**Background**

People who work at home or in shared offices want moving air and a little light at the desk, often away from a socket. We need a rechargeable desk fan with a tilting head and a built-in light. It will be sold through general household shops. We are an injection moulder that assembles small appliances by hand and buys in motors, cells and electronic parts.

**Goals**

- Move at least 2 m³ of air a minute at top speed.
- Run for at least 1 hour at top speed with the light on, and recharge within 8 hours.
- Aim at least 40° up and 40° down with one hand, without holding the base, and stay where it is put.
- Let the user send the air to either side without moving the base.
- Switch fan and light separately.
- Let the user dust the blades without tools.

**Constraints**

- Volume: 200,000 a year. Factory cost: 9 US dollars at most.
- Size with the head upright: 240 mm wide, 120 mm deep and 280 mm high at most. Mass: 650 g at most.
- Stand on a 10° slope at every tilt.
- With the base held, survive a 50 N push at the top of the head at either end of its tilt, and a 50 N outward pull at the middle of the front.
- Charge and run, both at once, from a 5 V, 2 A USB-C supply. The cable's plug body is 12.5 × 6.5 mm.
- Dry indoor use, 0 to 40 °C.
- Meet IEC 60335-2-80. With everything fitted, a 12 mm test finger must not reach the blades.
- Our moulds can have two side slides at most, and we have no plastic welding.

---

**Air, tip speed and the size of the head**

Dusting without tools means that the guard comes off by hand. IEC 60335-2-80 then asks for blade tips under 15 m/s and no sharp edges. With the tip speed capped, flow grows with the impeller's area.

The tips of a 148 mm impeller reach 15 m/s at 1,936 rpm. I therefore buy a 1,850 rpm motor whose own driver never passes 1,930. A 2,000 rpm motor would take the tips to 15.5 m/s if the controller failed.

At 1,850 rpm the tips run at π × 0.148 × 1,850/60 = 14.3 m/s. At mid-area the blades advance 128 mm a turn, or 3.9 m/s. If the air reaches 66% of that through the 160 cm² ring, the flow is 2.5 m³/min. A 120 mm impeller at the same tip speed would give 1.6, which is too little.

The impeller has three wide blades in a duct of 77 mm radius, so the tip gap is 3 mm. Each blade covers 86° of the circle. The 34° left between blades lets two mould halves close there without slides. It is polypropylene, which stretches over the 3 mm motor shaft with 0.08 mm of interference. A flat on the shaft carries the torque.

**Hanging the head at its middle**

A neck under the head would be simple, but the head's centre would sit about 100 mm above the hinge. A 300 g head at 45° then pulls with 0.3 × 9.81 × 0.1 × 0.71 = 0.21 N m. I hang the head between two arms instead, on an axis 150 mm above the desk. Its weight then makes only about 0.025 N m.

The oval head is 180 mm wide and the arms bring the fan to 216 mm. The height is 150 + 104 = 254 mm.

Each pivot ends in a wheel inside the arm, which also stops sideways movement. A one-piece cradle would have to spring open by nearly 9 mm a side to take these wheels. I split it through the tilt axis, so that the head is laid into half-round seats and six screws close the halves.

**Holding a tilt that one hand can change**

The fan weighs 5.8 N and its rear feet reach 41 mm behind its centre of mass. A push at the top tips it at 5.8 × 41/254 = 0.9 N, so the tilt must move under less than that.

Clamp knobs need a second hand, and bought friction hinges cost more than a spring and a ball. Each wheel therefore has seven notches, 15° apart, and a 3 mm steel ball is pressed into one of them with 2.2 N. The 30° flanks alone resist with 2 × 2.2 × tan 30° × 11 mm = 0.028 N m. Dry friction could raise this to 0.1 N m. A forward push would then need (0.1 + 0.025)/0.104 = 1.2 N, but the fan tips forward at 1.1. The balls are therefore coated with silicone grease, which should keep the click near 0.045 N m.

Lugs on the wheels meet ribbed stops at 45° up and down. A 50 N push at the top, 104 mm from the axis, puts 50 × 104/(2 × 13) = 200 N on each stop. Each pivot's seat takes this and its share of the push, about 220 N. The hollow journal, 14.8 mm outside and 9.5 mm inside, then sees about 5 MPa in torsion and 4 MPa in bending, against the 45 MPa or so that ABS bears. The rear shell's 2 mm wall round each journal must carry the same moments and is still to be worked out. The leads pass through the right journal, where they only twist.

**A guard that also steers**

A swivelling base would need another bearing and more moving leads. The fan needs a front guard anyway, so I make it a round grille whose slats lean 10°. Turning it sends the stream to any side.

The gaps are 5 mm in front, and the rear slots are at most 5.5 mm wide, so an infant's 5.6 mm finger passes neither. Front gaps of 6.7 mm would let it in, for about 6% more air. The grille turns on a fixed post carried by six spokes, separate from the motor shaft. A knob presses it 1 mm into a foam washer, whose friction keeps its direction. The knob's floor stops on a brass insert in the post, so hard tightening does not pull the insert out. One turn back eases the grille, and about ten turns free the knob.

For a 50 N pull, each spoke carries 8.3 N over 64 mm. Counted as a plain cantilever with a section modulus of 20 mm³, it sees 27 MPa, about 60% of what ABS bears.

**Energy from one cell**

The motor takes about 4.3 W and the lamp 0.27 A at 5.1 V. With losses in the converter and leads, I estimate 7.4 W from the cell. One 18650 cell holds 3.7 × 2.6 = 9.6 Wh, enough for 1.3 hours. A second cell would add 48 g and its cost for time that nobody asked for.

Charging at 0.5 A takes about 6 hours. With everything on, the supply must give an estimated 7.4/5 + 0.5 = 1.98 A, which is too near its 2 A to count as a fit.

A fault in the firmware must not overload the cell, so the circuit on the charge board sets the limits. A resistor fixes the charging current at 0.5 A, and an electronic fuse cuts the load off above 3 A. The fan draws 7.4/3 = 2.5 A at most, from a nearly empty cell at 3 V. The cell's own protection board stands behind both.

The lamp sits behind a clear polycarbonate lens at the top of the bezel. It runs at 0.27 × 3 = 0.8 W, because its small aluminium board has no other heat sink.

Two buttons on one black ABS strip work two tactile switches. Each button hangs on two thin arms, so it can be pressed from the front or from above.

**Moulding at 200,000 a year**

This volume pays for steel moulds. Cradle, bezel, rear shell, motor cover, grille, knob and key strip are ABS, mostly with 2 mm walls and drafted ribs.

- The cradle halves draw front to back, so bosses, ribs and pivot seats all lie along the draw.
- The rear shell parts through the tilt axis and uses both permitted slides, for the bores of its pivots.
- The grille's slats do not overlap in the draw, so it needs no slide.
- The bezel is sprayed silver from the front, which costs less than a metal ring.
- The knob is moulded round the head of a bought M4 stud.
- Foam parts and the knob's label are die-cut from self-adhesive sheet.

Motor with driver, lamp, cell, switches, USB socket, balls, screws, insert and feet are bought. The detent springs are coiled from 0.35 mm stainless wire. The control board and the charge board are FR4, with their parts soldered on.

**Putting it together**

1. Screw the motor into the rear shell, lead its cable under the hooks, and fit cover and impeller.
2. Set the insert in the bezel, fit lens and lamp, thread the leads through the right pivot and join the head with four screws.
3. Lay the cradle's front half face down. Fit key strip, control board, foam pad, cell, springs and greased balls.
4. Lay in the head and press its leads into the arm's forks.
5. Screw the charge board into the rear half, plug in the leads with the cell last, close the cradle and stick on the feet.
6. Fit washer, grille and knob, and test.

**Check against the brief**

- Air flow: 2.5 m³/min estimated; to be tested.
- Running time: 1.3 hours estimated, of which about 1.1 at top speed, because the controller drops a step when the cell is low and the lamp is on. To be tested.
- Charging: about 6 hours estimated; to be tested.
- Tilt range: met, 45° each way.
- One-handed aiming: to be tested. With greased balls it should take (0.045 − 0.025)/0.104 = 0.2 N backward and (0.045 + 0.025)/0.104 = 0.7 N forward; the fan tips at 0.9 and 1.1. If the click stays near 0.1 N m in spite of the grease, a forward push tips the fan, and the springs must be made weaker.
- Staying put: only in steps of 15°. Is that fine enough for the buyer? With greased balls a click takes an estimated 0.045 N m, of which the flanks alone give 0.028, against 0.025 from the head's weight; to be tested.
- Steering: the grille turns all round, but the slats lean only 10°; the effect is to be tested. If it is too weak, they must lean more.
- Separate switching: met, with two buttons.
- Dusting: missed. The blades' fronts are reached between the spokes; their backs need four screws undone. Before release, the spokes must be made to lift out by hand, so that the impeller can be pulled off. Their joint with the duct is still to be worked out and is not in the model that follows: a hand must open it, yet it must hold 50 N and not loosen when the grille is turned. It also costs a mould. Whether a hand can pull the impeller off its tight shaft is to be tested.
- Size: met, 216 × 102 × 254 mm of 240 × 120 × 280. Mass: met by calculation, 591 g of 650.
- Slope: met, about 20° to the side and 21° to the rear, for the 10° asked. Tilting the head shifts the centre of mass by at most 0.025/5.8 = 4 mm, which costs about 2°.
- 50 N push and pull: journals and spokes hold by calculation; the shell's wall round the journals is to be calculated, and ribbed if too weak; stops, pivot seats, screwed joints and insert are to be tested.
- Supply: not shown, at an estimated 1.98 A of 2 A; to be tested. If the fan draws more, the resistor must set a lower charging current; 0.4 A would take about 6 × 0.5/0.4 = 7.5 hours. Plug: met, with a 13 × 7 mm recess.
- Use at 0 to 40 °C: to be tested.
- Test finger: met, as gaps of 5 mm in front and at most 5.5 mm behind stop a 12 mm finger. Tip speed: 14.3 m/s, and 14.96 at the motor's limit of 1,930 rpm; to be tested, like the rest of the standard. Over 148.4 mm the impeller would pass 15 m/s there, so its diameter must be held below that.
- Slides and welding: met, with two slides in one mould and screwed joints.
- Cost: not costed; parts, moulding and assembly must be priced against the 9 dollars before release. One cell, ball detents, sprayed ABS and a guard that steers all serve it.

Two weak spots could hurt someone. With the grille off, a finger passes the spokes, so low tip speed and rounded edges are the only protection. They are what IEC 60335-2-80 asks for where the guard comes off by hand, and are to be tested; if they fall short, a switch must stop the motor when the grille is off. An overloaded cell can catch fire, so the limits in its circuit are to be tested with the firmware made to fail.

design.py (build123d, millimetres) builds the pieces and their assembly, and ends with product, the parts list, where each made piece names the folder of its shop programs. Part 1 of 2:

FILE: design.py
"""Rechargeable desk fan with a tilting head, a turning louvre grille and a light bar."""
from functools import cache
from math import atan, cos, degrees, pi, radians, sin, sqrt, tan

from build123d import *

# Pieces are drawn as seen from the front: x to the right, y up, z toward the user, along the draw of their moulds.

WALL = 2
RIB = 1.2
DRAFT, SHUT_OFF = 0.6, 4  # degrees on walls, and where the mould's halves close on each other
PLAY = 0.2
SCREW, PILOT, CLEAR, BOSS, WELL = 2.6, 2.1, 2.9, 5.2, 5.6  # tapping screws and their holes
AXIS_HEIGHT = 150

# Head: z = 0 is the tilt axis
OVAL_A, OVAL_TOP, OVAL_BOTTOM, OVAL_FULLNESS = 90, 104, -97.5, 2.15
OVAL_B, OVAL_RISE = (OVAL_TOP - OVAL_BOTTOM) / 2, (OVAL_TOP + OVAL_BOTTOM) / 2
FACE, CORNER, SEAM = 28, 23.5, 9
BEVEL, SCOOP, SCOOP_HALF = 4, 8.5, 34
LIP_H = 1.5
MOUTH_R, SEAT_R, DUCT_R, DUCT_END = 82.5, 80, 77, -4
SPOKES, SPOKE_W, SPIDER_FRONT, SPIDER_BACK, SPIDER_R = 6, 4, 20, 13, 13
POST_D, POST_TOP, INSERT_D, INSERT_L, STUD_D, STUD_L = 10.2, 29.5, 5, 6, 4, 10  # M4 heat-set insert
HEAD_SCREWS = [(s * x, y) for s in (1, -1) for x, y in ((52, 74), (44, -76.5))]
LAMP_R, LAMP_HALF, WINDOW_W, WINDOW_RIM = 90.6, 16.7, 13, 0.6
LAMP_Z, LAMP_T, LAMP_SCREW_AT, LENS_WALL, LENS_FLANGE = 21, 1, 24.5, 1, 0.8
LAMP_SCREWS = [(s * LAMP_R * sin(radians(LAMP_SCREW_AT)), LAMP_R * cos(radians(LAMP_SCREW_AT))) for s in (1, -1)]
SHOULDER_Z, SHOULDER_R, BASKET_R, BASKET_Z, BACK_R, BACK = -11.5, 7, 83, -34, 55.5, -48
INTAKES, INTAKE_BAR = [(37, 54, 42), (57, 68.5, 54), (71, 81, 64)], 2.6  # inner radius, outer radius, slots round; none is over 5.5 wide
CUP_R, MOTOR_Z, PLATE_T, LEAD_SLOT = 24, -24, 2.5, 5  # the slot passes the motor's plug and its cooling air
HOOKS, HOOK_L, HOOK_T = [(36, 1), (48, -1), (60, 1), (72, -1)], 4, 1.5  # radius, and the side of the motor's cable that each stands on
COVER_R, COVER_SCREWS = 32, [(0, 28), (0, -28)]
VENTS, VENT_R, VENT_L, VENT_W = 12, 15, 10, 2.5

# Tilt pivot and detent
COLLAR_D, COLLAR_X, JOURNAL_D, BORE_D = 17.5, 91, 15, 9.5  # the bore passes a three-way JST PH plug
WHEEL_R, WHEEL_X0, WHEEL_X1 = 10, 94, 100
TILT, TILT_STEP, NOTCH_DEPTH, NOTCH_FLANK = 45, 15, 0.7, 30
LUG_R, LUG_W, LUG_TIP, LUG_FILLET, STOP_HALF, STOP_RIB = 14.5, 5, 4.2, 1.2, 2.8, 2  # 50 N at the head's top puts 200 N on each stop
BALL_X, BALL_D = 97.5, 3
BALL_Z = WHEEL_R - NOTCH_DEPTH + BALL_D / 2 / cos(radians(NOTCH_FLANK))
# Each spring presses 2.2 N: with greased balls a click takes about 0.045 N m, the head's weight makes 0.025, and the fan tips at 0.1
SPRING_D, SPRING_WIRE, SPRING_COILS, SPRING_FREE, SPRING_FITTED = 2.8, 0.35, 8, 8.5, 6.5
SPRING_Z = BALL_Z + sqrt((BALL_D / 2) ** 2 - (SPRING_D / 2 - SPRING_WIRE) ** 2)

# Motor: 5 V 5 W brushless fan motor
MOTOR_D, MOTOR_H, SPIGOT_D, SPIGOT_H, MOTOR_PCD = 36, 20, 12, 2, 25
SHAFT_D, SHAFT_OUT, SHAFT_FLAT, FLAT_L, SHAFT_GRIP = 3, 31, 2.5, 16, 0.08
LEAD_Z = MOTOR_Z - 11
MOTOR_SCREWS = [(s * MOTOR_PCD / 2 * cos(pi / 4), t * MOTOR_PCD / 2 * sin(pi / 4)) for s in (1, -1) for t in (1, -1)]

# Impeller: turned clockwise as seen from the front, it moves about 2.5 m3 a minute at the top step of 1850 rpm
BLADES, TIP_R, BLADE_HALF, BLADE_AT, LEADING_R, TRAILING_R = 3, 74, 43, 60, 12, 22
EDGE_R = 0.5  # with tips under 15 m/s, as IEC 60335-2-80 asks where the guard comes off by hand
HUB_R, HUB_BACK, HUB_FRONT, BLADE_BACK, SLEEVE_D, SLEEVE_L = 20, -18.5, 9, -30, 7, 15
ROOT_RISE, TIP_RISE, CAMBER, ROOT_T, TIP_T = 23, 35, 0.6, 2.2, 1.4  # camber: the trailing edge is this much steeper than the chord

# Grille and knob
GRILLE_R, GRILLE_RIM, GRILLE_TURN, GRILLE_HUB_R = 78.5, 2.2, 23.5, 17
SLATS, SLAT_PITCH, SLAT_T, SLAT_LEAN = 23, 6.5, 1.5, 10  # gaps of 5 keep out an infant's 5.6 finger
FOAM_T, FOAM_SQUEEZE = 3, 1  # self-adhesive EVA, for the thrust washer and the cell's pad
WASHER_D, WASHER_BORE, POST_LEAD, BORE_LEAD = 25, 12, 1.2, 0.8  # the chamfers of post and bore centre the grille from 2 off
GRILLE_Z, GRILLE_H = SPIDER_FRONT + FOAM_T - FOAM_SQUEEZE, 7
SLAT_SHIFT = GRILLE_H * tan(radians(SLAT_LEAN)) / 2  # to each side of the slat's middle
KNOB_R, KNOB_H, FLUTES, LABEL_D, LABEL_T = 15.2, 13, 24, 21.5, 0.25
KNOB_Z, STUD_SEAT, STUD_AF, STUD_HEAD = GRILLE_Z + WALL, 8.5, 7, 2.8  # ISO 4017 M4 head
STUD_PITCH, STUD_IN = 0.7, POST_TOP - (KNOB_Z + STUD_SEAT - STUD_L)

# Cradle sections: inner edge x, y; outer edge x, y; half depth; ridge from the outer edge
CRESCENT = [(0, 48.8, 0, -18, 50, 16), (17, 50, 27, -12, 50, 15.5), (34, 54, 52, 1.5, 48.5, 14.5), (50, 62, 72, 22.5, 44.5, 12.5),
            (65, 73.5, 87.5, 46, 38.5, 10), (77.5, 89, 98.5, 70.5, 33, 8), (86.5, 106.5, 105, 95.5, 28, 6), (90.7, 122, 107.8, 118, 25, 5),
            (91.3, 137, 107.7, 136, 23, 4), (91.3, 150, 106.2, 150, 22, 3.5), (91.3, 159, 104.5, 159, 20.5, 3), (91.3, 166.5, 102.7, 166.5, 17, 2.5),
            (91.8, 171.5, 100.5, 171.5, 11.5, 2), (93, 174.3, 98.7, 174.3, 6.8, 1.5), (94.2, 175.3, 97.2, 175.3, 3, 1)]
PLINTH = [(0, 69, 47), (6, 72.5, 49.3), (12, 71.5, 47.5), (18, 69.5, 43), (25, 68.5, 35)]  # height, half width, half depth
PLINTH_FULLNESS = 3.6
BEYOND = 58  # bosses and ribs are drawn this far, then trimmed to the wall
PAD_D, PAD_H, PAD_X, PAD_Z = 8, 2.2, 36, 42
PANEL_DEPTH, PANEL_Z = 0.4, 22
PANEL = [(30, 54), (35.5, 31), (26, 15.5), (0, 13)]  # top, side, bottom corner, bottom middle
ARM_SCREW, DEEP_WELL, SOCKET = (98, 120), 6.2, 1.5  # the end of each well has a socket that finds its boss
WELLS = [((s * x, y), z) for s in (1, -1) for x, y, z in ((*ARM_SCREW, 1), (82, 78, 11), (61, 12, 11))]  # place, and z where the halves meet
KEY = [(3.5, 43.3), (11, 43.9), (20.8, 46), (13.5, 41.2), (3.5, 40.1)]  # right button, inside its rounded edge, from the inner top corner
KEY_CORNER, KEY_PROUD, KEY_GAP = 1.5, 0.8, 0.35
KEY_LAP = 2  # the wall above each button ends in a land, this far in front of the button's back
# Key strip: both buttons hang on spring arms, so that they swing in when pressed from the front or from above
STRIP = [(6, 37), (14, 37), (19.5, 41.5), (31, 41.5), (48, 27)]  # y, z along its back: bar, step, arms, levers
STRIP_T, LEVER_X, LEVER_END, ARM_Y, ARM_W, ARM_T = 1.8, (3, 17), 42, (20, 29), 2, 1.2
STRIP_SCREW, STRIP_PEGS, PEG_D, STRIP_SEAT = (0, 10), [(13, 10), (-13, 10)], 2.5, STRIP[0][1] + STRIP_T

# Electrics
BOARD_T, BOARD_HOLE, BOARD_CORNER = 1.6, 2.9, 2
CONTROL_W, CONTROL_H, CONTROL_Y, CONTROL_Z, CONTROL_HOLES = 76, 21, 33, 27, [(27, 2), (-27, 2)]
SWITCH_X, SWITCH_Y, SWITCH_W, SWITCH_H, SWITCH_TRAVEL = 11.5, 39, 6, 5, 0.25  # 6 x 6 x 5 tactile switch
KEY_Z, KEY_STROKE = CONTROL_Z + SWITCH_H + PLAY, PLAY + SWITCH_TRAVEL
OVERTRAVEL = 0.4  # a low switch with a long travel still clicks
CHARGE_W, CHARGE_H, CHARGE_Y, CHARGE_Z, CHARGE_HOLES = 56, 28, 20, -39.5, [(19, 0), (-19, 0)]  # it stands on two bosses, its parts toward the rear
SHELL_W, SHELL_H, SHELL_T, USB_OUT, USB_DEEP, TONGUE = 8.94, 3.16, 0.3, 7.5, 6.2, (6.69, 0.7, 4.45)  # upright USB-C receptacle, mouth 8.34 x 2.56
USB_W, USB_H, PLUG_W, PLUG_T = 9.6, 4, 13, 7  # its window, and the recess for a plug body 12.5 x 6.5
USB_Y, LED_X, LED_D, PLUG_Z = 14, 12, 3, CHARGE_Z - USB_OUT + PLAY
LEAD_D, CABLE_D, LEAD_GRIP = 1.4, 3, 0.3  # single leads, the motor's three-core cable, and how much narrower a fork is
LAMP_FORK_AT, LAMP_FORK_R, LAMP_FORK_Z = 25, 83.5, 11.5
ARM_FORKS, FORK_FLOOR = [(102.7, 131), (102, 109), (96.5, 88), (88, 64)], 9  # one above and one below each screw of the right arm
XH, PH = (2.5, 10), (2, 8)  # pitch and plugged height of JST XH (3 A) and PH (2 A); no plug fits another's header
CONTROL_PLUGS = {"power": ((-24, -5.5), XH), "motor": ((12, -6.5), PH), "lamp": ((22, -6.5), PH)}  # pin 1, in each board's own coordinates
CHARGE_PLUGS = {"cell": ((16, 9), XH), "power": ((-19, 9), XH)}
CELL_D, CELL_L, CELL_Y, CELL_Z = 18.4, 69, 15, 6.5  # protected 18650 cell
FRONT_SADDLE, REAR_SADDLE = (24, 21.5), (31, 28)  # x and top of the ribs that shut the cell in
FOAM_L, FOAM_W, FOAM_R = 44, 12, 1

UP = (Align.CENTER, Align.CENTER, Align.MIN)
SLOPE, SHUT_SLOPE = tan(radians(DRAFT)), tan(radians(SHUT_OFF))


def peg(at, d, tip, root, slope=SLOPE):
    """A boss or core pin along z: d across at its tip, widening by the draft toward its root."""
    way = 1 if root > tip else -1
    return Solid.make_cone(d / 2, d / 2 + slope * abs(root - tip), abs(root - tip), Plane((*at, tip), z_dir=(0, 0, way)))


def pilot(at, mouth, floor):
    """The drafted hole that a tapping screw cuts its thread in."""
    return peg(at, PILOT + 0.05, mouth, floor, -SLOPE)


def pin(at, d, z0, z1):
    return Solid.make_cylinder(d / 2, z1 - z0, Plane((*at, z0)))


def web(x0, x1, y0, y1, tip, root, slope=SLOPE):
    """A rib along z: the given rectangle at its tip, widening by the draft toward its root."""
    grow = slope * abs(root - tip)
    ends = [[(x0 - g, y0 - g, z), (x1 + g, y0 - g, z), (x1 + g, y1 + g, z), (x0 - g, y1 + g, z)] for g, z in ((0, tip), (grow, root))]
    return Solid.make_loft([Wire.make_polygon(end) for end in ends], ruled=True)


def fork(x0, x, x1, y, tip, floor, lead):
    """A rib from x0 to x1, with a slot at x that pinches leads of that width, and a lead-in."""
    slot = (x - (lead - LEAD_GRIP) / 2, x + (lead - LEAD_GRIP) / 2, y - 2, y + 2)
    return web(x0, x1, y - 0.5, y + 0.5, tip, BEYOND) - web(*slot, floor, tip - 1) - web(*slot, tip + 1, tip - 1, 0.5)


def turned(*profile, axis=Axis.Z):
    """A solid of revolution from (radius, z) corners, or from (x, radius) corners about the x axis."""
    with BuildPart() as body:
        with BuildSketch(Plane.XZ):
            with BuildLine():
                Polyline(*profile, close=True)
            make_face()
        revolve(axis=axis)
    return body.solid()


def polar(r, angle, z=0):
    return r * cos(radians(angle)), r * sin(radians(angle)), z


def superellipse(a, b, n, angle):
    c, s, _ = polar(1, angle)
    r = (abs(c) ** n + abs(s) ** n) ** (-1 / n)
    return a * r * c, b * r * s


def oval(z, inset, scoop=0, radius=None):
    """The head's outline at z. The scoop lifts its lower edge; with a radius it is the circle that the oval runs into."""
    points = []
    for angle in [k * 7.5 - 90 for k in range(48)]:
        x, y = superellipse(OVAL_A - inset, OVAL_B - inset, OVAL_FULLNESS, angle)
        lift = scoop * cos(pi / 2 * x / SCOOP_HALF) ** 2 if y < 0 and abs(x) < SCOOP_HALF else 0
        points.append(polar(radius, angle, z) if radius else (x, y + OVAL_RISE + lift, z))
    return Wire([Edge.make_spline(points, periodic=True, parameters=list(range(49)))])


def ruled(*outlines):
    return Solid.make_loft(list(outlines), ruled=True)


def lamp_outline(width, half=LAMP_HALF):
    with BuildSketch() as outline:
        SlotArc(Edge.make_circle(LAMP_R, start_angle=90 - half, end_angle=90 + half), width)
    return outline.face()


def make_bezel():
    """The silver front of the head, with the duct, the spider and the grille's post."""
    inner = FACE - WALL
    with BuildPart() as grip:  # relieves the lamp's leads
        add(fork(DUCT_R + 1, LAMP_FORK_R, LAMP_FORK_R + 3.5, 0, LAMP_FORK_Z, LAMP_FORK_Z + 3 * LEAD_D, LEAD_D).rotate(Axis.Z, LAMP_FORK_AT))
        split(bisect_by=Plane.XY.offset(inner + 0.5), keep=Keep.BOTTOM)
    with BuildPart() as bezel:
        add(ruled(oval(SEAM, 0.1), oval(CORNER, 0.35), oval(FACE, BEVEL, SCOOP)))
        add(ruled(oval(SEAM - 1, 2.05), oval(CORNER - 1, 2.35), oval(inner, BEVEL + 0.6, SCOOP)), mode=Mode.SUBTRACT)
        add(ruled(oval(SEAM - 1, 1), oval(SEAM + LIP_H + PLAY, 1.05)), mode=Mode.SUBTRACT)  # rebate for the rear shell's lip
        add(grip.part)
        # Duct, and the seat that the grille turns in
        add(turned((0, DUCT_END), (DUCT_R + 1.75, DUCT_END), (DUCT_R + WALL, SPIDER_FRONT - WALL), (SEAT_R + 1.9, SPIDER_FRONT - WALL),
                   (SEAT_R + WALL, inner - 1), (MOUTH_R + 0.5, inner), (MOUTH_R + 0.5, inner + 1), (0, inner + 1)))
        add(turned((0, DUCT_END), (DUCT_R + 0.25, DUCT_END), (DUCT_R, SPIDER_BACK), (DUCT_R + 0.1, SPIDER_FRONT), (SEAT_R - 0.1, SPIDER_FRONT),
                   (SEAT_R, FACE - (MOUTH_R - SEAT_R)), (MOUTH_R, FACE), (0, FACE)), mode=Mode.SUBTRACT)
        # Spider and post
        with BuildSketch(Plane.XY.offset(SPIDER_BACK)):
            with PolarLocations((DUCT_R + 1 + SPIDER_R / 2) / 2, SPOKES, start_angle=90):
                Rectangle(DUCT_R + 1 - SPIDER_R / 2, SPOKE_W)
        extrude(amount=SPIDER_FRONT - SPIDER_BACK - 1, taper=5)
        add([peg((0, 0), 2 * SPIDER_R, SPIDER_FRONT, SPIDER_BACK), peg((0, 0), POST_D, SPIDER_FRONT, POST_TOP, -SLOPE)])
        chamfer(bezel.faces().sort_by(Axis.Z)[-1].edges(), POST_LEAD)
        add(peg((0, 0), 2 * (SPIDER_R - 3), SPIDER_FRONT - 3, SPIDER_BACK), mode=Mode.SUBTRACT)
        add([pin((0, 0), INSERT_D - 0.1, POST_TOP - INSERT_L - 1, POST_TOP), pin((0, 0), STUD_D + 0.4, SPIDER_BACK, POST_TOP)], mode=Mode.SUBTRACT)
        # Lamp window and screw bosses
        extrude(lamp_outline(WINDOW_W).moved(Pos(Z=inner)), WALL, dir=(0, 0, 1), mode=Mode.SUBTRACT)
        extrude(lamp_outline(WINDOW_W + 2 * WINDOW_RIM).moved(Pos(Z=FACE)), WINDOW_RIM, dir=(0, 0, -1), taper=45, mode=Mode.SUBTRACT)
        add([peg(at, BOSS, SEAM, inner + 0.5) for at in HEAD_SCREWS] + [peg(at, 4.4, LAMP_Z, inner + 0.5) for at in LAMP_SCREWS])
        add([pilot(at, SEAM, inner + 0.6) for at in HEAD_SCREWS] + [pin(at, 1.75, LAMP_Z, inner + 0.5) for at in LAMP_SCREWS], mode=Mode.SUBTRACT)
    return bezel.part


def make_lens():
    with BuildPart() as lens:
        extrude(lamp_outline(WINDOW_W - PLAY + 2 * LENS_FLANGE).moved(Pos(Z=LAMP_Z)), FACE - WALL - LAMP_Z, dir=(0, 0, 1), taper=1)
        extrude(lamp_outline(WINDOW_W - PLAY).moved(Pos(Z=FACE - WALL)), WALL - WINDOW_RIM, dir=(0, 0, 1), taper=1)
        extrude(lamp_outline(WINDOW_W - PLAY - 2 * LENS_WALL).moved(Pos(Z=LAMP_Z)), FACE - WINDOW_RIM - LAMP_Z - RIB, dir=(0, 0, 1), taper=1, mode=Mode.SUBTRACT)
    return lens.part


def make_lamp():
    """A curved COB strip: phosphor on an aluminium board with two ears."""
    with BuildPart() as lamp:
        with BuildSketch(Plane.XY.offset(LAMP_Z - LAMP_T)):
            add([lamp_outline(WINDOW_W + LENS_FLANGE), lamp_outline(8, LAMP_SCREW_AT)])
            with Locations(LAMP_SCREWS):
                Circle(1.2, mode=Mode.SUBTRACT)
        extrude(amount=LAMP_T)
        extrude(lamp_outline(WINDOW_W - 2 * LENS_WALL - 3 * PLAY).moved(Pos(Z=LAMP_Z)), 1.5, dir=(0, 0, 1))
    return lamp.part


@cache
def basket(wall):
    """The rear shell's body, or what lies that far inside it."""
    knee, back, radius = BASKET_Z + 0.8 * wall, BACK + wall, BASKET_R - 0.7 * wall
    rim = oval(SEAM + LIP_H + 1, wall) if wall else oval(SEAM, 0.1)
    with BuildPart() as body:
        add(ruled(rim, oval(0, 1.07 * wall), oval(SHOULDER_Z + 0.4 * wall, 0.5 + wall), oval(knee, 0, radius=radius + 0.5)))
        fillet(body.edges().filter_by(Plane.XY).sort_by(Axis.Z)[1], SHOULDER_R - wall)
        add(turned((0, back), (BACK_R - 0.3 * wall, back), (radius, knee), (0, knee)))
    return body.part


def make_trunnion():
    """Collar, journal and notched wheel along +x. At each end of the tilt one of its two lugs lies flat on the cradle's stop."""
    journal = JOURNAL_D / 2 - 0.1
    swung = lambda y, z: tuple(Vector(y, z).rotate(Axis.Z, TILT))[:2]
    lug = [swung(STOP_HALF, 2 - WHEEL_R), swung(STOP_HALF, -LUG_R), swung(STOP_HALF + LUG_TIP, -LUG_R), (LUG_R + 0.8, 0), (WHEEL_R - 1.8, WHEEL_R / 2)]
    with BuildPart() as trunnion:
        add(turned((OVAL_A - 1.5, 0), (OVAL_A - 1.5, COLLAR_D / 2), (COLLAR_X - 0.1, COLLAR_D / 2), (COLLAR_X, journal),
                   (WHEEL_X0, journal), (WHEEL_X0 + 0.2, WHEEL_R), (WHEEL_X1, WHEEL_R), (WHEEL_X1, 0), axis=Axis.X))
        with BuildSketch(Plane.YZ.offset(WHEEL_X1 - LUG_W)) as lugs:
            Circle(WHEEL_R)
            Polygon(*lug, align=None)
            Polygon(*[(-y, z) for y, z in lug[::-1]], align=None)
            fillet(lugs.vertices().sort_by_distance((0, -WHEEL_R))[:2], LUG_FILLET)
        extrude(amount=LUG_W)
        with BuildSketch(Plane.YZ.offset(WHEEL_X0)):
            with PolarLocations(WHEEL_R - NOTCH_DEPTH, 2 * TILT // TILT_STEP + 1, 90 - TILT, 2 * TILT, endpoint=True):
                half = NOTCH_DEPTH / tan(radians(NOTCH_FLANK))
                Polygon((0, 0), (NOTCH_DEPTH, -half), (NOTCH_DEPTH, half), align=None)
        extrude(amount=WHEEL_X1 - WHEEL_X0, mode=Mode.SUBTRACT)
    return trunnion.part


def trunnion_core():
    """The bore for the leads, and the hollow of the wheel."""
    return turned((OVAL_A - 4, 0), (OVAL_A - 4, BORE_D / 2 - 0.15), (WHEEL_X0 + 4.2, BORE_D / 2), (WHEEL_X0 + 4.2, WHEEL_R - 3),
                  (WHEEL_X1, WHEEL_R - 2.9), (WHEEL_X1, 0), axis=Axis.X)


def lead_slot():
    return web(CUP_R - 1, CUP_R + 3, -LEAD_SLOT / 2, LEAD_SLOT / 2, BACK + WALL, MOTOR_Z + PLATE_T + 1)


def basket_floor(r):
    """The height of the basket's inner face at a radius."""
    return BACK + WALL + max(0, r + 0.6 - BACK_R) * (BASKET_Z - BACK) / (BASKET_R - BACK_R)

def hook_block(r, side, reach, lift, grow=0):
    """A block over the cable's way, which reaches that far to one side; its top lies `lift` above the basket's floor."""
    low, high = basket_floor(r) + lift, basket_floor(r + HOOK_L) + lift
    block = web(r - grow, r + HOOK_L + grow, *sorted((-side * (CABLE_D / 2 + grow), side * reach)), basket_floor(r + HOOK_L) + 2 * CABLE_D, BACK - 1, SHUT_SLOPE)
    return block.split(Plane((r, 0, low), z_dir=(low - high, 0, HOOK_L)), Keep.BOTTOM)


def hook_windows():
    """The room under each hook, which is open to the rear."""
    return [hook_block(r, side, CABLE_D / 2, CABLE_D + 0.4, 0.1) for r, side in HOOKS]

def make_rear_shell():
    """The intake basket, with the motor's cup and both trunnions."""
    trunnion, floor, half = make_trunnion(), SEAM - WALL, (CABLE_D - LEAD_GRIP) / 2
    with BuildPart() as wells:  # with the hooks that the motor's cable is woven under, and a grip beyond the blades' tips
        add([peg(at, WELL + 3, SEAM, BACK) for at in HEAD_SCREWS])
        add([hook_block(r, side, CABLE_D / 2 + HOOK_T, CABLE_D + 0.4 + HOOK_T) for r, side in HOOKS])
        add([web(BASKET_R - 2, OVAL_A, *sorted((s * half, s * (half + RIB))), SHOULDER_Z - 2, BASKET_Z) for s in (1, -1)])
        add(basket(1), mode=Mode.INTERSECT)
    with BuildPart() as shell:
        add([basket(0), ruled(oval(SEAM, 1.1), oval(SEAM + LIP_H, 1.15)), trunnion, trunnion.mirror(Plane.YZ)])
        add([basket(WALL), trunnion_core(), trunnion_core().mirror(Plane.YZ)], mode=Mode.SUBTRACT)
        # Motor cup, open to the rear
        add([peg((0, 0), 2 * (CUP_R + WALL), MOTOR_Z + PLATE_T, BACK + 1), wells.part])
        add([peg(at, BOSS, BACK + 9, BACK + 1) for at in COVER_SCREWS])
        add([peg((0, 0), 2 * CUP_R, MOTOR_Z, BACK), lead_slot(), *hook_windows(), pin((0, 0), SPIGOT_D + PLAY, MOTOR_Z, 0)], mode=Mode.SUBTRACT)
        add([pin(at, 3.4, MOTOR_Z, 0) for at in MOTOR_SCREWS] + [pilot(at, BACK, BACK + 7.5) for at in COVER_SCREWS], mode=Mode.SUBTRACT)
        add([peg(at, WELL, floor, BACK) for at in HEAD_SCREWS] + [pin(at, CLEAR, floor, SEAM) for at in HEAD_SCREWS], mode=Mode.SUBTRACT)
        for r0, r1, count in INTAKES:
            w0, w1 = (pi * r / count - INTAKE_BAR / 2 for r in (r0, r1))
            with BuildSketch(Plane.XY.offset(BACK)):
                with PolarLocations(0, count - 1, 360 / count, 360 - 360 / count):  # the motor's cable lies where one is left out
                    Polygon((r0, -w0), (r1, -w1), (r1, w1), (r0, w0), align=None)
        extrude(amount=BASKET_Z + WALL - BACK, mode=Mode.SUBTRACT)
    return shell.part


def make_motor_cover():
    with BuildPart() as cover:
        with BuildSketch(Plane.XY.offset(BACK)):
            Circle(COVER_R)
        extrude(amount=-WALL, taper=1)
        fillet(cover.faces().sort_by(Axis.Z)[0].edges(), 1)
        with BuildSketch(Plane.XY.offset(BACK)):
            Circle(CUP_R)
            Circle(CUP_R - RIB, mode=Mode.SUBTRACT)
        extrude(amount=2)
        with BuildSketch(Plane.XY.offset(BACK)):
            with PolarLocations(VENT_R, VENTS):
                SlotOverall(VENT_L, VENT_W)
            with Locations(COVER_SCREWS):
                Circle(CLEAR / 2)
        extrude(amount=-WALL, mode=Mode.SUBTRACT)
    return cover.part


def make_motor():
    with BuildPart() as motor:
        add(pin((0, 0), MOTOR_D, -MOTOR_H, 0))
        fillet(motor.faces().sort_by(Axis.Z)[0].edges(), 3)
        add(pin((0, 0), SPIGOT_D, 0, SPIGOT_H))
        with Locations(Location((MOTOR_D / 2, 0, LEAD_Z - MOTOR_Z), (0, 90, 0))):
            Cylinder(2.5, 4)  # grommet of the cable
        with PolarLocations(MOTOR_PCD / 2, 4, start_angle=45):
            Hole(1.5, 4)
        add(pin((0, 0), SHAFT_D + 0.1, -14, SPIGOT_H), mode=Mode.SUBTRACT)
    return motor.part


def make_motor_shaft():
    with BuildPart() as shaft:
        add(pin((0, 0), SHAFT_D, -14, SHAFT_OUT))
        with Locations((SHAFT_FLAT, 0, SHAFT_OUT - FLAT_L)):
            Box(SHAFT_D, SHAFT_D, FLAT_L, align=UP, mode=Mode.SUBTRACT)
    return shaft.part


def blade_z(r, angle):
    """The blade's middle surface: a cambered helix that is steeper toward the trailing edge and reaches further back toward the tip."""
    rise = ROOT_RISE + (TIP_RISE - ROOT_RISE) * (r - HUB_R) / (TIP_R - HUB_R)
    chord = (BLADE_HALF - angle) / (2 * BLADE_HALF)  # 0 at the trailing edge, 1 at the leading edge
    return HUB_FRONT - 1.5 - rise * chord * (1 + CAMBER * (1 - chord))


def blade_sections(r0, r1, half, below, above):
    """Radial sections along one blade, to `half` degrees each way; below and above give the heights at a radius from that of its middle surface."""
    return [Wire.make_polygon([polar(r, a, side(r, blade_z(r, a))) for r, side in ((r0, below), (r1, below), (r1, above), (r0, above))])
            for a in [half * k / 4 for k in range(-4, 5)]]


@cache
def behind_blades():
    """The room behind each blade, which widens toward the rear."""
    floor, half = BLADE_BACK - 4, BLADE_HALF + 2
    with BuildPart() as room:
        add(Solid.make_loft(blade_sections(HUB_R - 1, TIP_R + 10, half + 11, lambda r, z: floor, lambda r, z: z)))
        add(peg((0, 0), 2 * TIP_R + 6, HUB_FRONT + 6, floor + 1, SHUT_SLOPE), mode=Mode.INTERSECT)
        for s in (1, -1):
            split(bisect_by=Plane((0, 0, blade_z(HUB_R, s * half) + 1), z_dir=polar(1, s * (half + 90), SHUT_SLOPE)), keep=Keep.BOTTOM)
    return [room.solid().rotate(Axis.Z, BLADE_AT + 360 / BLADES * k) for k in range(BLADES)]


def make_impeller():
    """Pushed onto the shaft until the shaft's end meets the hub's face. Its thrust keeps it there, and it pulls off for cleaning."""
    half_t = lambda r: (ROOT_T if r < HUB_R else TIP_T) / 2
    floor, height = MOTOR_Z + SHAFT_OUT, HUB_FRONT - HUB_BACK
    with BuildPart() as blade:
        with BuildSketch(Plane.XY.offset(BLADE_BACK)) as plan:
            with BuildLine():
                rim = ThreePointArc(*[polar(TIP_R, a) for a in (-BLADE_HALF, 0, BLADE_HALF)])
                Polyline(rim @ 1, polar(HUB_R / 2, BLADE_HALF), polar(HUB_R / 2, -BLADE_HALF), rim @ 0)
            make_face()
            tips = plan.vertices().sort_by(Axis.X)[-2:].sort_by(Axis.Y)
            fillet(tips[0], LEADING_R)
            fillet(plan.vertices().sort_by(Axis.Y)[-1], TRAILING_R)
        extrude(amount=HUB_FRONT - BLADE_BACK)
        add(Solid.make_loft(blade_sections(HUB_R - 1.2, TIP_R + 2, BLADE_HALF + 3, lambda r, z: z - half_t(r), lambda r, z: z + half_t(r))), mode=Mode.INTERSECT)
        fillet([e for f in blade.faces().sort_by(SortBy.AREA)[-2:] for e in f.edges() if e.center().X > HUB_R], EDGE_R)
    with BuildPart() as impeller:
        add(peg((0, 0), 2 * HUB_R + 0.1, HUB_FRONT, HUB_BACK, 2 * SLOPE))
        add(behind_blades(), mode=Mode.SUBTRACT)
        add(peg((0, 0), 2 * (HUB_R - 2 * SLOPE * height), HUB_BACK, HUB_FRONT - 0.5, 2 * SLOPE))
        with PolarLocations(0, BLADES, BLADE_AT):
            add(blade.part)
        add(peg((0, 0), 2 * (HUB_R - WALL - 0.2), floor, HUB_BACK), mode=Mode.SUBTRACT)
        add(peg((0, 0), SLEEVE_D, floor - SLEEVE_L, HUB_FRONT - 1))
        with PolarLocations(0, BLADES):
            add(web(SLEEVE_D / 2 - 0.5, HUB_R - 1.2, -0.5, 0.5, floor - SLEEVE_L + 2, HUB_FRONT - 1))
        with BuildSketch(Plane.XY.offset(floor)):  # D bore for the motor's 3 mm shaft with its 2.5 flat
            Circle((SHAFT_D - SHAFT_GRIP) / 2)
            with Locations((SHAFT_FLAT, 0)):
                Rectangle(SHAFT_D, SHAFT_D, mode=Mode.SUBTRACT)
        extrude(amount=-SLEEVE_L, mode=Mode.SUBTRACT)
        add(peg((0, 0), SHAFT_D - 1.2, floor - SLEEVE_L + 1.5, floor - SLEEVE_L, 0.7), mode=Mode.SUBTRACT)  # lead-in
    return impeller.part


def behind_slats():
    """The wedge of room under each leaning slat."""
    with BuildPart() as room:
        with BuildSketch(Plane.XZ):
            with GridLocations(SLAT_PITCH, 0, SLATS, 1):
                Polygon((-SLAT_SHIFT, 0), (SLAT_SHIFT + SLAT_T / 2 + 0.4, 0), (SLAT_SHIFT + SLAT_T / 2, GRILLE_H), (SLAT_SHIFT, GRILLE_H), align=None)
        extrude(amount=GRILLE_R, both=True)
        add(turned((GRILLE_HUB_R - 0.5, 0), (GRILLE_R - 1, 0), (GRILLE_R - 1, GRILLE_H), (GRILLE_HUB_R - 0.5, GRILLE_H)), mode=Mode.INTERSECT)
    return room.part


def grille_frame(grow):
    """Rim, cross rib and hub; each is that much thicker a side at the back than at the front."""
    rim, half = GRILLE_R - GRILLE_RIM, SLAT_T / 2
    with BuildPart() as frame:
        with BuildSketch(Plane.YZ):
            Polygon((-half - grow, 0), (half + grow, 0), (half, GRILLE_H), (-half, GRILLE_H), align=None)
        extrude(amount=GRILLE_R - 1, both=True)
        add(turned((rim - grow, 0), (GRILLE_R, 0), (GRILLE_R - 0.12, GRILLE_H - 0.5), (GRILLE_R - 0.6, GRILLE_H), (rim, GRILLE_H)))
        add(turned((0, 0), (GRILLE_HUB_R + grow, 0), (GRILLE_HUB_R, GRILLE_H), (0, GRILLE_H)))
    return frame.part


def make_grille():
    half, grow = SLAT_T / 2, 2 * SLOPE * GRILLE_H
    with BuildPart() as slats:
        with BuildSketch(Plane.XZ):
            with GridLocations(SLAT_PITCH, 0, SLATS, 1):
                Polygon((-half - SLAT_SHIFT, 0), (half - SLAT_SHIFT, 0), (half + SLAT_SHIFT, GRILLE_H), (-half + SLAT_SHIFT, GRILLE_H), align=None)
        extrude(amount=GRILLE_R, both=True)
        Cylinder(GRILLE_R - 0.8, GRILLE_H, align=UP, mode=Mode.INTERSECT)
    with BuildPart() as grille:
        add(grille_frame(grow))
        add(behind_slats(), mode=Mode.SUBTRACT)  # under the slats the draft runs the other way
        add([grille_frame(-grow), slats.part])
        add([peg((0, 0), 2 * (GRILLE_HUB_R - 1.4), WALL, GRILLE_H), pin((0, 0), POST_D + 0.3, 0, WALL)], mode=Mode.SUBTRACT)
        add(peg((0, 0), POST_D + 0.3, BORE_LEAD, 0, 1), mode=Mode.SUBTRACT)
    return grille.part


def make_knob():
    """Moulded round the head of its M4 stud. Its sleeve presses the grille into the thrust washer until its floor locks on the post's insert."""
    stud = Pos(Z=STUD_SEAT) * make_stud()
    with BuildPart() as knob:
        add(turned((0, 0.5), (KNOB_R, 0.5), (KNOB_R - 0.2, KNOB_H - 3.5), (KNOB_R - 1.5, KNOB_H - 2.5), (KNOB_R - 1.6, KNOB_H), (0, KNOB_H)))
        fillet(knob.faces().sort_by(Axis.Z)[-1].edges(), 1.5)
        with PolarLocations(KNOB_R + 0.9, FLUTES, 180 / FLUTES):
            Cone(1.4, 1.7, KNOB_H, align=UP, mode=Mode.SUBTRACT)
        add(turned((0, 0), (KNOB_R - 2.2, 0), (KNOB_R - 2.4, KNOB_H - 4.5), (KNOB_R - 4, KNOB_H - WALL), (0, KNOB_H - WALL)), mode=Mode.SUBTRACT)
        add(peg((0, 0), 14, 0, KNOB_H - 1))
        add([peg((0, 0), POST_D + 0.6, POST_TOP - KNOB_Z, 0), pin((0, 0), LABEL_D + 0.5, KNOB_H - LABEL_T, KNOB_H)], mode=Mode.SUBTRACT)
        add(stud, mode=Mode.SUBTRACT)
    return knob.part


def make_label():
    with BuildPart() as label:
        Cylinder(LABEL_D / 2, LABEL_T, align=UP)
    return label.part


def crescent_section(row, wall):
    """Half a section of the cradle: from the inner edge over the shoulder to the ridge, and down the flank to the outer edge."""
    x0, y0, x1, y1, depth, ridge = row
    tip = max(0, (min(y0, y1) - AXIS_HEIGHT) / (CRESCENT[-1][1] - AXIS_HEIGHT))  # 0 below the pivot, 1 at the arm's end
    t, across = wall * (1 - 0.4 * tip ** 2), Vector(x1 - x0, y1 - y0)
    at = lambda u, z: Vector(x0, y0 - tip * (wall + 0.02 * z), z) + across.normalized() * u
    width, start = across.length, -wall / 2
    crest, top = width - ridge - 0.3 * t, depth - t
    face = [at(t, start), at(t + 0.016 * depth, 0.62 * top), at(t + 0.025 * depth, 0.96 * top), at(0.26 * crest + 0.74 * t, top), at(crest, top)]
    flank = [face[-1], at((crest + width - t) / 2, top - 0.3 * ridge), at(width - t - 0.04 * depth, 0.6 * top), at(width - t, start)]
    return Wire([Edge.make_bezier(*face), Edge.make_bezier(*flank), Edge.make_line(flank[-1], face[0])])


@cache
def crescent(wall):
    rows = CRESCENT[:-1] if wall > 1 else CRESCENT
    left = [(-x0, y0, -x1, *rest) for x0, y0, x1, *rest in rows[:0:-1]]
    return Solid.make_loft([crescent_section(row, wall) for row in left + rows])


def plinth(wall):
    sections = []
    for y, a, b in PLINTH:
        rise = wall * max(0, y - PLINTH[1][0]) / 25
        arc = [superellipse(a - wall, b - wall / 2, PLINTH_FULLNESS, angle) for angle in range(0, 181, 10)]
        points = [(x * (1 - 0.02 * z / b), y - rise, z - wall / 2) for x, z in arc]
        sections.append(Wire([Edge.make_spline(points, [(-0.03, 0, 1), (-0.03, 0, -1)]), Edge.make_line(points[-1], points[0])]))
    return Solid.make_loft(sections)


def underside(z):
    return PAD_H + 0.04 + (abs(z) - PAD_Z) * SLOPE


@cache
def cradle(wall):
    """The front half of the cradle as a solid, or what lies that far inside it."""
    with BuildPart() as body:
        add([crescent(wall), plinth(wall)])
        split(bisect_by=Plane((0, underside(0) + wall, 0), z_dir=(0, 1, -SLOPE)))
    return body.part


@cache
def half_shell():
    """The wall that both halves of the cradle share."""
    with BuildPart() as shell:
        add(cradle(0))
        add(cradle(WALL), mode=Mode.SUBTRACT)
    return shell.part


def parting_outline(wall):
    return cradle(wall).faces().sort_by(Axis.Z)[0].moved(Pos(Z=wall / 2))


def pivot_seats():
    return [Solid.make_cylinder(JOURNAL_D / 2 + 0.05, WHEEL_X1 - OVAL_A, Plane((s * OVAL_A, AXIS_HEIGHT, 0), z_dir=(s, 0, 0))) for s in (1, -1)]


def key_prism(side, grow, z0, z1, slope=SLOPE):
    """A button's outline, grown all round, drawn from z0 to z1 with draft."""
    ends = []
    for z, more in ((z0, grow), (z1, grow - slope * (z1 - z0))):
        with BuildSketch() as outline:
            with BuildLine():
                points = [(side * x, y) for x, y in KEY]
                ThreePointArc(*points[:3])
                ThreePointArc(*points[2:])
                Line(points[-1], points[0])
            make_face()
            offset(amount=KEY_CORNER + more)
        ends.append(outline.wire().moved(Pos(Z=z)))
    return ruled(*ends)


def cell_room(play):
    return Solid.make_cylinder(CELL_D / 2 + play, CELL_L, Plane((-CELL_L / 2, CELL_Y, CELL_Z), z_dir=(1, 0, 0)))


def make_cradle_front():
    far = BEYOND
    posts = WELLS + [((x, CONTROL_Y + y), CONTROL_Z) for x, y in CONTROL_HOLES] + [(STRIP_SCREW, STRIP_SEAT)]
    with BuildPart() as panel:  # the shallow field round the buttons
        with BuildSketch(Plane.XY.offset(PANEL_Z)):
            with BuildLine():
                border = Spline(*PANEL, *[(-x, y) for x, y in PANEL[-2::-1]])
                Line(border @ 1, border @ 0)
            make_face()
        extrude(amount=far, dir=(0, 0, 1))
        add(crescent(PANEL_DEPTH), mode=Mode.SUBTRACT)
    with BuildPart() as inside:
        add([peg(at, BOSS, z, far) for at, z in posts])
        add([peg(at, PEG_D - 0.2, STRIP[0][1] - 1, far) for at in STRIP_PEGS] + [web(x - 0.5, x + 0.5, 0, STRIP[1][0] - 0.5, STRIP_SEAT, far) for x, _ in STRIP_PEGS])
        add([fork(x - 6, x, x + 12, y, 0.5, FORK_FLOOR, CABLE_D) for x, y in ARM_FORKS])  # keep the head's leads away from the screws
        for s in (1, -1):
            add([web(s * x - 0.5, s * x + 0.5, 0, FRONT_SADDLE[1], tip, far) for x, tip in ((FRONT_SADDLE[0], CELL_Z), (CELL_L / 2 + 1, 0.5))])
            # Socket of the detent's ball and spring, tied to the wall
            add(peg((s * BALL_X, AXIS_HEIGHT), BALL_D + 2.6, WHEEL_R + 0.3, far))
            add(web(*sorted((s * OVAL_A, s * BALL_X)), AXIS_HEIGHT - 1.5, AXIS_HEIGHT + 1.5, WHEEL_R + 1, far))
        add(cell_room(0), mode=Mode.SUBTRACT)
        add(cradle(1), mode=Mode.INTERSECT)
    with BuildPart() as holes:
        add([pilot(at, z, z + 26) for at, z in posts])
        add(cradle(1.6), mode=Mode.INTERSECT)
    openings = [key_prism(s, KEY_GAP + SLOPE * STRIP[-1][1], 0, far) for s in (1, -1)]
    with BuildPart() as lands:
        add([opening.moved(Pos(Y=KEY_LAP)) for opening in openings])
        add(behind_strip(KEY_LAP), mode=Mode.SUBTRACT)
    with BuildPart() as front:
        extrude(parting_outline(1) - parting_outline(WALL), LIP_H, dir=(0, 0, -1))  # locating lip
        add([half_shell(), inside.part])
        add([panel.part, holes.part, *pivot_seats()], mode=Mode.SUBTRACT)
        add([peg((s * BALL_X, AXIS_HEIGHT), BALL_D + 0.05, SPRING_Z + SPRING_FITTED, WHEEL_R) for s in (1, -1)], mode=Mode.SUBTRACT)
        add([*openings, lands.part], mode=Mode.SUBTRACT)
    return front.part

def make_cradle_rear():
    """The screw wells, the tilt stops, the saddles over the cell and the charge board's bosses stand in the rear half."""
    far, (saddle, saddle_top) = -BEYOND, REAR_SADDLE
    bosses = [(x, CHARGE_Y + y) for x, y in CHARGE_HOLES]
    with BuildPart() as inside:
        add([peg(at, DEEP_WELL + 2.6, z + SOCKET, far) for at, z in WELLS] + [peg(at, BOSS, CHARGE_Z, far) for at in bosses])
        add(web(-PLUG_W / 2 - 1.5, PLUG_W / 2 + 1.5, USB_Y - PLUG_T / 2 - 1.5, USB_Y + PLUG_T / 2 + 1.5, PLUG_Z + 1.5, far))  # floor of the plug's recess
        for s in (1, -1):
            add(web(s * saddle - 0.5, s * saddle + 0.5, 0, saddle_top, CELL_Z, far))
            add(web(*sorted((s * OVAL_A, s * (ARM_SCREW[0] - 3.5))), ARM_SCREW[1] - 2.5, ARM_SCREW[1] + 2.5, -LIP_H - 1, far))  # ties the well to the wall
            # Tilt stop: two ribs from wall to wall, and a strut between them under the lugs
            strut, top, face = s * (WHEEL_X1 - LUG_W / 2), -WHEEL_R - LUG_FILLET, STOP_HALF - 0.04
            add([web(*sorted((s * OVAL_A, s * 112)), *sorted((AXIS_HEIGHT + y * face, AXIS_HEIGHT + y * (face - STOP_RIB))), top, -25) for y in (1, -1)])
            add(web(strut - STOP_RIB / 2, strut + STOP_RIB / 2, AXIS_HEIGHT - face + 1, AXIS_HEIGHT + face - 1, top, -25))
        add([cell_room(PLAY), web(-CELL_L / 2, CELL_L / 2, -1, CELL_Y, -LIP_H - 1, CELL_Z + 1)], mode=Mode.SUBTRACT)
        reach = [pin(at, DEEP_WELL + 3.5, 0, z + SOCKET) for at, z in WELLS] + [web(-CELL_L / 2, CELL_L / 2, CELL_Y, saddle_top + 1, 0, CELL_Z)]
        add(cradle(1).mirror(Plane.XY).fuse(*reach), mode=Mode.INTERSECT)
    with BuildPart() as rear:
        add(half_shell().mirror(Plane.XY))
        add([Solid.extrude(parting_outline(0.9), (0, 0, -LIP_H - PLAY)), *pivot_seats()], mode=Mode.SUBTRACT)  # rebate for the lip
        add(inside.part)
        add([peg(at, DEEP_WELL, z - WALL, far) for at, z in WELLS] + [pin(at, CLEAR, z - WALL, z) for at, z in WELLS], mode=Mode.SUBTRACT)
        add([peg(at, BOSS + PLAY, z, z + SOCKET, 0.4) for at, z in WELLS] + [pilot(at, CHARGE_Z, CHARGE_Z - 7.8) for at in bosses], mode=Mode.SUBTRACT)
        with BuildSketch(Plane.XY.offset(PLUG_Z)):
            with Locations((0, USB_Y)):
                RectangleRounded(PLUG_W, PLUG_T, 2.5)
        with BuildSketch(Plane.XY.offset(PLUG_Z + 5)):
            with Locations((0, USB_Y)):
                RectangleRounded(USB_W, USB_H, 1)
            with Locations((LED_X, USB_Y)):
                Circle(LED_D / 2)
        extrude(amount=-10, mode=Mode.SUBTRACT)
    return rear.part


def behind_strip(lift=0):
    """All that lies behind the key strip's back, or behind a face that far in front of it."""
    with BuildPart() as room:
        with BuildSketch(Plane.YZ):
            Polygon((-50, 0), (100, 0), *[(y, z + lift) for y, z in [(100, STRIP[-1][1]), *STRIP[:0:-1], (-50, STRIP[0][1])]], align=None)
        extrude(amount=50, both=True)
    return room.part


def make_key_strip():
    """Each button's blade straddles its switch: a little past the click, the blade's feet land on the board."""
    (inner, outer), bar, back = LEVER_X, STRIP[0][0], STRIP[-1][1]
    with BuildPart() as levers:
        with BuildSketch(Plane.XY.offset(back)):
            with Locations((0, (bar + LEVER_END) / 2)):
                RectangleRounded(2 * outer, LEVER_END - bar, 1)
            with Locations((0, ARM_Y[0])):
                Rectangle(2 * inner, LEVER_END, align=(Align.CENTER, Align.MIN), mode=Mode.SUBTRACT)
            with Locations([(s * (inner + outer) / 2, sum(ARM_Y) / 2) for s in (1, -1)]):
                RectangleRounded(outer - inner - 2 * ARM_W, ARM_Y[1] - ARM_Y[0], 1, mode=Mode.SUBTRACT)
            with Locations(STRIP_PEGS):
                Circle(PEG_D / 2, mode=Mode.SUBTRACT)
            with Locations(STRIP_SCREW):
                Circle(CLEAR / 2, mode=Mode.SUBTRACT)
        extrude(amount=BEYOND - back, dir=(0, 0, 1))
        add(behind_strip(STRIP_T), mode=Mode.INTERSECT)
        add(web(-outer - 1, outer + 1, ARM_Y[0] + 0.5, ARM_Y[1] - 0.5, STRIP[2][1] + ARM_T, BEYOND, 0.5), mode=Mode.SUBTRACT)
    with BuildPart() as caps:
        add([key_prism(s, 0, back, BEYOND) for s in (1, -1)])
        add(crescent(-KEY_PROUD), mode=Mode.INTERSECT)
    with BuildPart() as pockets:
        add([key_prism(s, -1.15, back, back + 18) for s in (1, -1)])
        add(crescent(1), mode=Mode.INTERSECT)
    with BuildPart() as blades:
        for x in (SWITCH_X, -SWITCH_X):
            add(web(x - 4.8, x + 4.8, SWITCH_Y - 0.6, SWITCH_Y + 0.6, CONTROL_Z + KEY_STROKE + OVERTRAVEL, BEYOND))
            add(web(x - SWITCH_W / 2 - 0.5, x + SWITCH_W / 2 + 0.5, SWITCH_Y - 2, SWITCH_Y + 2, KEY_Z, CONTROL_Z), mode=Mode.SUBTRACT)
        add(behind_strip(1), mode=Mode.INTERSECT)
    with BuildPart() as strip:
        add([levers.part, caps.part])
        add([pockets.part, behind_strip()], mode=Mode.SUBTRACT)
        add(blades.part)
    return strip.part


def make_detent_spring():
    return make_ring(SPRING_D, SPRING_D - 2 * SPRING_WIRE, 0, SPRING_FITTED)


def make_ball():
    with BuildPart() as ball:
        Sphere(BALL_D / 2)
    return ball.part


def make_thrust_washer():
    """Stuck to the spider's hub; its friction keeps the slats' direction."""
    return make_ring(WASHER_D, WASHER_BORE, 0, FOAM_T)


def make_board(width, height, holes=()):
    with BuildPart() as board:
        with BuildSketch():
            RectangleRounded(width, height, BOARD_CORNER)
            for at in holes:
                with Locations(at):
                    Circle(BOARD_HOLE / 2, mode=Mode.SUBTRACT)
        extrude(amount=BOARD_T)
    return board.part


def make_control_board():
    return make_board(CONTROL_W, CONTROL_H, CONTROL_HOLES)


def make_charge_board():
    return make_board(CHARGE_W, CHARGE_H, CHARGE_HOLES)


def make_switch():
    with BuildPart() as switch:
        Box(SWITCH_W, SWITCH_W, 3.5, align=UP)
        with GridLocations(0, 4.5, 1, 2):
            Box(9, 0.7, 0.3, align=UP)
        add(pin((0, 0), 3.6, 2.2, 3.5), mode=Mode.SUBTRACT)
    return switch.part


def make_switch_plunger():
    with BuildPart() as plunger:
        add(pin((0, 0), 3.5, 2.2 + SWITCH_TRAVEL, SWITCH_H))
    return plunger.part


def make_usb_socket():
    with BuildPart() as socket:
        with BuildSketch():
            SlotOverall(SHELL_W, SHELL_H)
        extrude(amount=USB_OUT)
        with BuildSketch(Plane.XY.offset(USB_OUT)):
            SlotOverall(SHELL_W - 2 * SHELL_T, SHELL_H - 2 * SHELL_T)
        extrude(amount=-USB_DEEP, mode=Mode.SUBTRACT)
        with Locations((0, 0, USB_OUT - USB_DEEP)):
            Box(*TONGUE, align=UP)
    return socket.part


def make_cell():
    with BuildPart() as cell:
        Cylinder(CELL_D / 2, CELL_L, rotation=(0, 90, 0))
        fillet(cell.edges().filter_by(GeomType.CIRCLE), 0.6)
    return cell.part


def make_foam_pad():
    with BuildPart() as pad:
        with BuildSketch():
            RectangleRounded(FOAM_L, FOAM_W, FOAM_R)
        extrude(amount=FOAM_T)
    return pad.part


def make_screw(d, length, head_d, head_h, tip):
    """Pan head, cross recess; a tapping screw ends in a point."""
    with BuildPart() as screw:
        add(turned((0, -length), (d * (0.1 if tip else 0.4), -length), (d / 2, -length + (0.8 if tip else 0.1) * d), (d / 2, 0), (head_d / 2, 0), (head_d / 2, head_h), (0, head_h)))
        fillet(screw.faces().sort_by(Axis.Z)[-1].edges(), head_h / 2)
        with Locations((0, 0, head_h)):
            for turn in (0, 90):
                Box(d, d / 4, head_h, rotation=(0, 0, turn), mode=Mode.SUBTRACT)
    return screw.part


def make_stud():
    with BuildPart() as stud:
        with BuildSketch():
            RegularPolygon(STUD_AF / 2, 6, major_radius=False)
        extrude(amount=STUD_HEAD)
        add(pin((0, 0), STUD_D, -STUD_L, 0))
    return stud.part


def make_ring(outer, bore, z0, z1):
    with BuildPart() as ring:
        add(turned((bore / 2, z0), (outer / 2, z0), (outer / 2, z1), (bore / 2, z1)))
    return ring.part


def make_foot():
    with BuildPart() as foot:
        add(turned((0, 0), (PAD_D / 2, 0), (PAD_D / 2 - 0.65, -PAD_H), (0, -PAD_H)))
    return foot.part


if __name__ == "__main__":
    base = Rot(90, 0, 0)
    head = Pos(0, 0, AXIS_HEIGHT) * base
    flip = Rot(0, 180, 0)
    long_screw, screw = make_screw(SCREW, 10, 4.9, 2.15, True), make_screw(SCREW, 8, 4.9, 2.15, True)
    lamp_screw, motor_screw = make_screw(2.2, 6, 4.2, 1.8, True), make_screw(3, 6, 5.6, 2.4, False)
    spring, ball, switch, plunger, foot = make_detent_spring(), make_ball(), make_switch(), make_switch_plunger(), make_foot()
    switches = [base * Pos(s * SWITCH_X, SWITCH_Y, CONTROL_Z) for s in (-1, 1)]
    assembly = Compound(children=[
        base * make_cradle_front(),  # Cradle front-1
        base * make_cradle_rear(),  # Cradle rear-1
        base * make_key_strip(),  # Key strip-1
        base * Pos(*STRIP_SCREW, STRIP[0][1]) * flip * screw,  # Key screw-1
        base * Pos(0, CONTROL_Y, CONTROL_Z - BOARD_T) * make_control_board(),  # Control board-1
        *[place * switch for place in switches],  # Switch
        *[place * plunger for place in switches],  # Switch plunger
        base * Pos(0, CHARGE_Y, CHARGE_Z + BOARD_T) * flip * make_charge_board(),  # Charge board-1
        base * Pos(0, USB_Y, CHARGE_Z) * flip * make_usb_socket(),  # USB socket-1
        base * Pos(0, CELL_Y, CELL_Z) * make_cell(),  # Cell-1
        Pos(0, -CELL_Z, underside(CELL_Z) + WALL) * Rot(-DRAFT, 0, 0) * make_foam_pad(),  # Foam pad-1
        *[head * Pos(s * BALL_X, 0, SPRING_Z) * spring for s in (1, -1)],  # Detent spring
        *[head * Pos(s * BALL_X, 0, BALL_Z) * ball for s in (1, -1)],  # Detent ball
        *[Pos(s * PAD_X, t * PAD_Z, underside(PAD_Z)) * Rot(t * DRAFT, 0, 0) * foot for s in (1, -1) for t in (1, -1)],  # Foot
        head * make_bezel(),  # Bezel-1
        head * make_rear_shell(),  # Rear shell-1
        head * make_motor_cover(),  # Motor cover-1
        head * make_lens(),  # Lens-1
        head * make_lamp(),  # LED lamp-1
        head * Pos(0, 0, MOTOR_Z) * make_motor(),  # Motor-1
        head * Pos(0, 0, MOTOR_Z) * make_motor_shaft(),  # Motor shaft-1
        head * make_impeller(),  # Impeller-1
        head * Pos(0, 0, POST_TOP) * make_ring(INSERT_D, STUD_D, -INSERT_L, 0),  # Insert-1
        head * Pos(0, 0, SPIDER_FRONT) * make_thrust_washer(),  # Thrust washer-1
        head * Pos(0, 0, GRILLE_Z) * Rot(0, 0, GRILLE_TURN) * make_grille(),  # Grille-1
        head * Pos(0, 0, KNOB_Z) * make_knob(),  # Knob-1
        head * Pos(0, 0, KNOB_Z + STUD_SEAT) * make_stud(),  # Stud-1
        head * Pos(0, 0, KNOB_Z + KNOB_H - LABEL_T) * make_label(),  # Knob label-1
        *[head * Pos(*at, MOTOR_Z + PLATE_T) * motor_screw for at in MOTOR_SCREWS],  # Motor screw
        *[head * Pos(*at, BACK - WALL) * flip * screw for at in COVER_SCREWS],  # Cover screw
        *[head * Pos(*at, LAMP_Z - LAMP_T) * flip * lamp_screw for at in LAMP_SCREWS],  # Lamp screw
        *[head * Pos(*at, SEAM - WALL) * flip * long_screw for at in HEAD_SCREWS],  # Head screw
        *[base * Pos(*at, z - WALL) * flip * long_screw for at, z in WELLS],  # Cradle screw
        *[base * Pos(x, CONTROL_Y + y, CONTROL_Z - BOARD_T) * flip * screw for x, y in CONTROL_HOLES],  # Board screw
        *[base * Pos(x, CHARGE_Y + y, CHARGE_Z + BOARD_T) * screw for x, y in CHARGE_HOLES],  # Charge screw
    ])

    copies = lambda name, count: [f"{name}-{k + 1}" for k in range(count)]
    made = lambda folder, material, finish: {"folder": folder, "material": material, "finish": finish}
    world = lambda x, y, z: [x, -z, y]
    on_head = lambda x, y, z: [x, -z, y + AXIS_HEIGHT]
    white, black = "#f1f1ee plastic", "#141416 plastic"
    motor_unit = "brushless DC motor with driver, 5 V 5 W, 1850 rpm clockwise, held under 1930 rpm by its driver, 36 x 20, shaft 3 x 31 with flat, 320 mm three-core cable, PWM speed input that stops it at 0%"
    switch_unit = "SMD tactile switch, 6 x 6 x 5 mm, 1.6 N, 0.25 mm travel"
    front, rear = [0, -1, 0], [0, 1, 0]
    hinge_y, hinge_z = sum(ARM_Y) / 2, STRIP[2][1] + ARM_T / 2
    key_swing = degrees(atan(KEY_STROKE / (SWITCH_Y - hinge_y)))
    put = lambda names, way, travel: {"put": names, "from": way, "travel": travel}
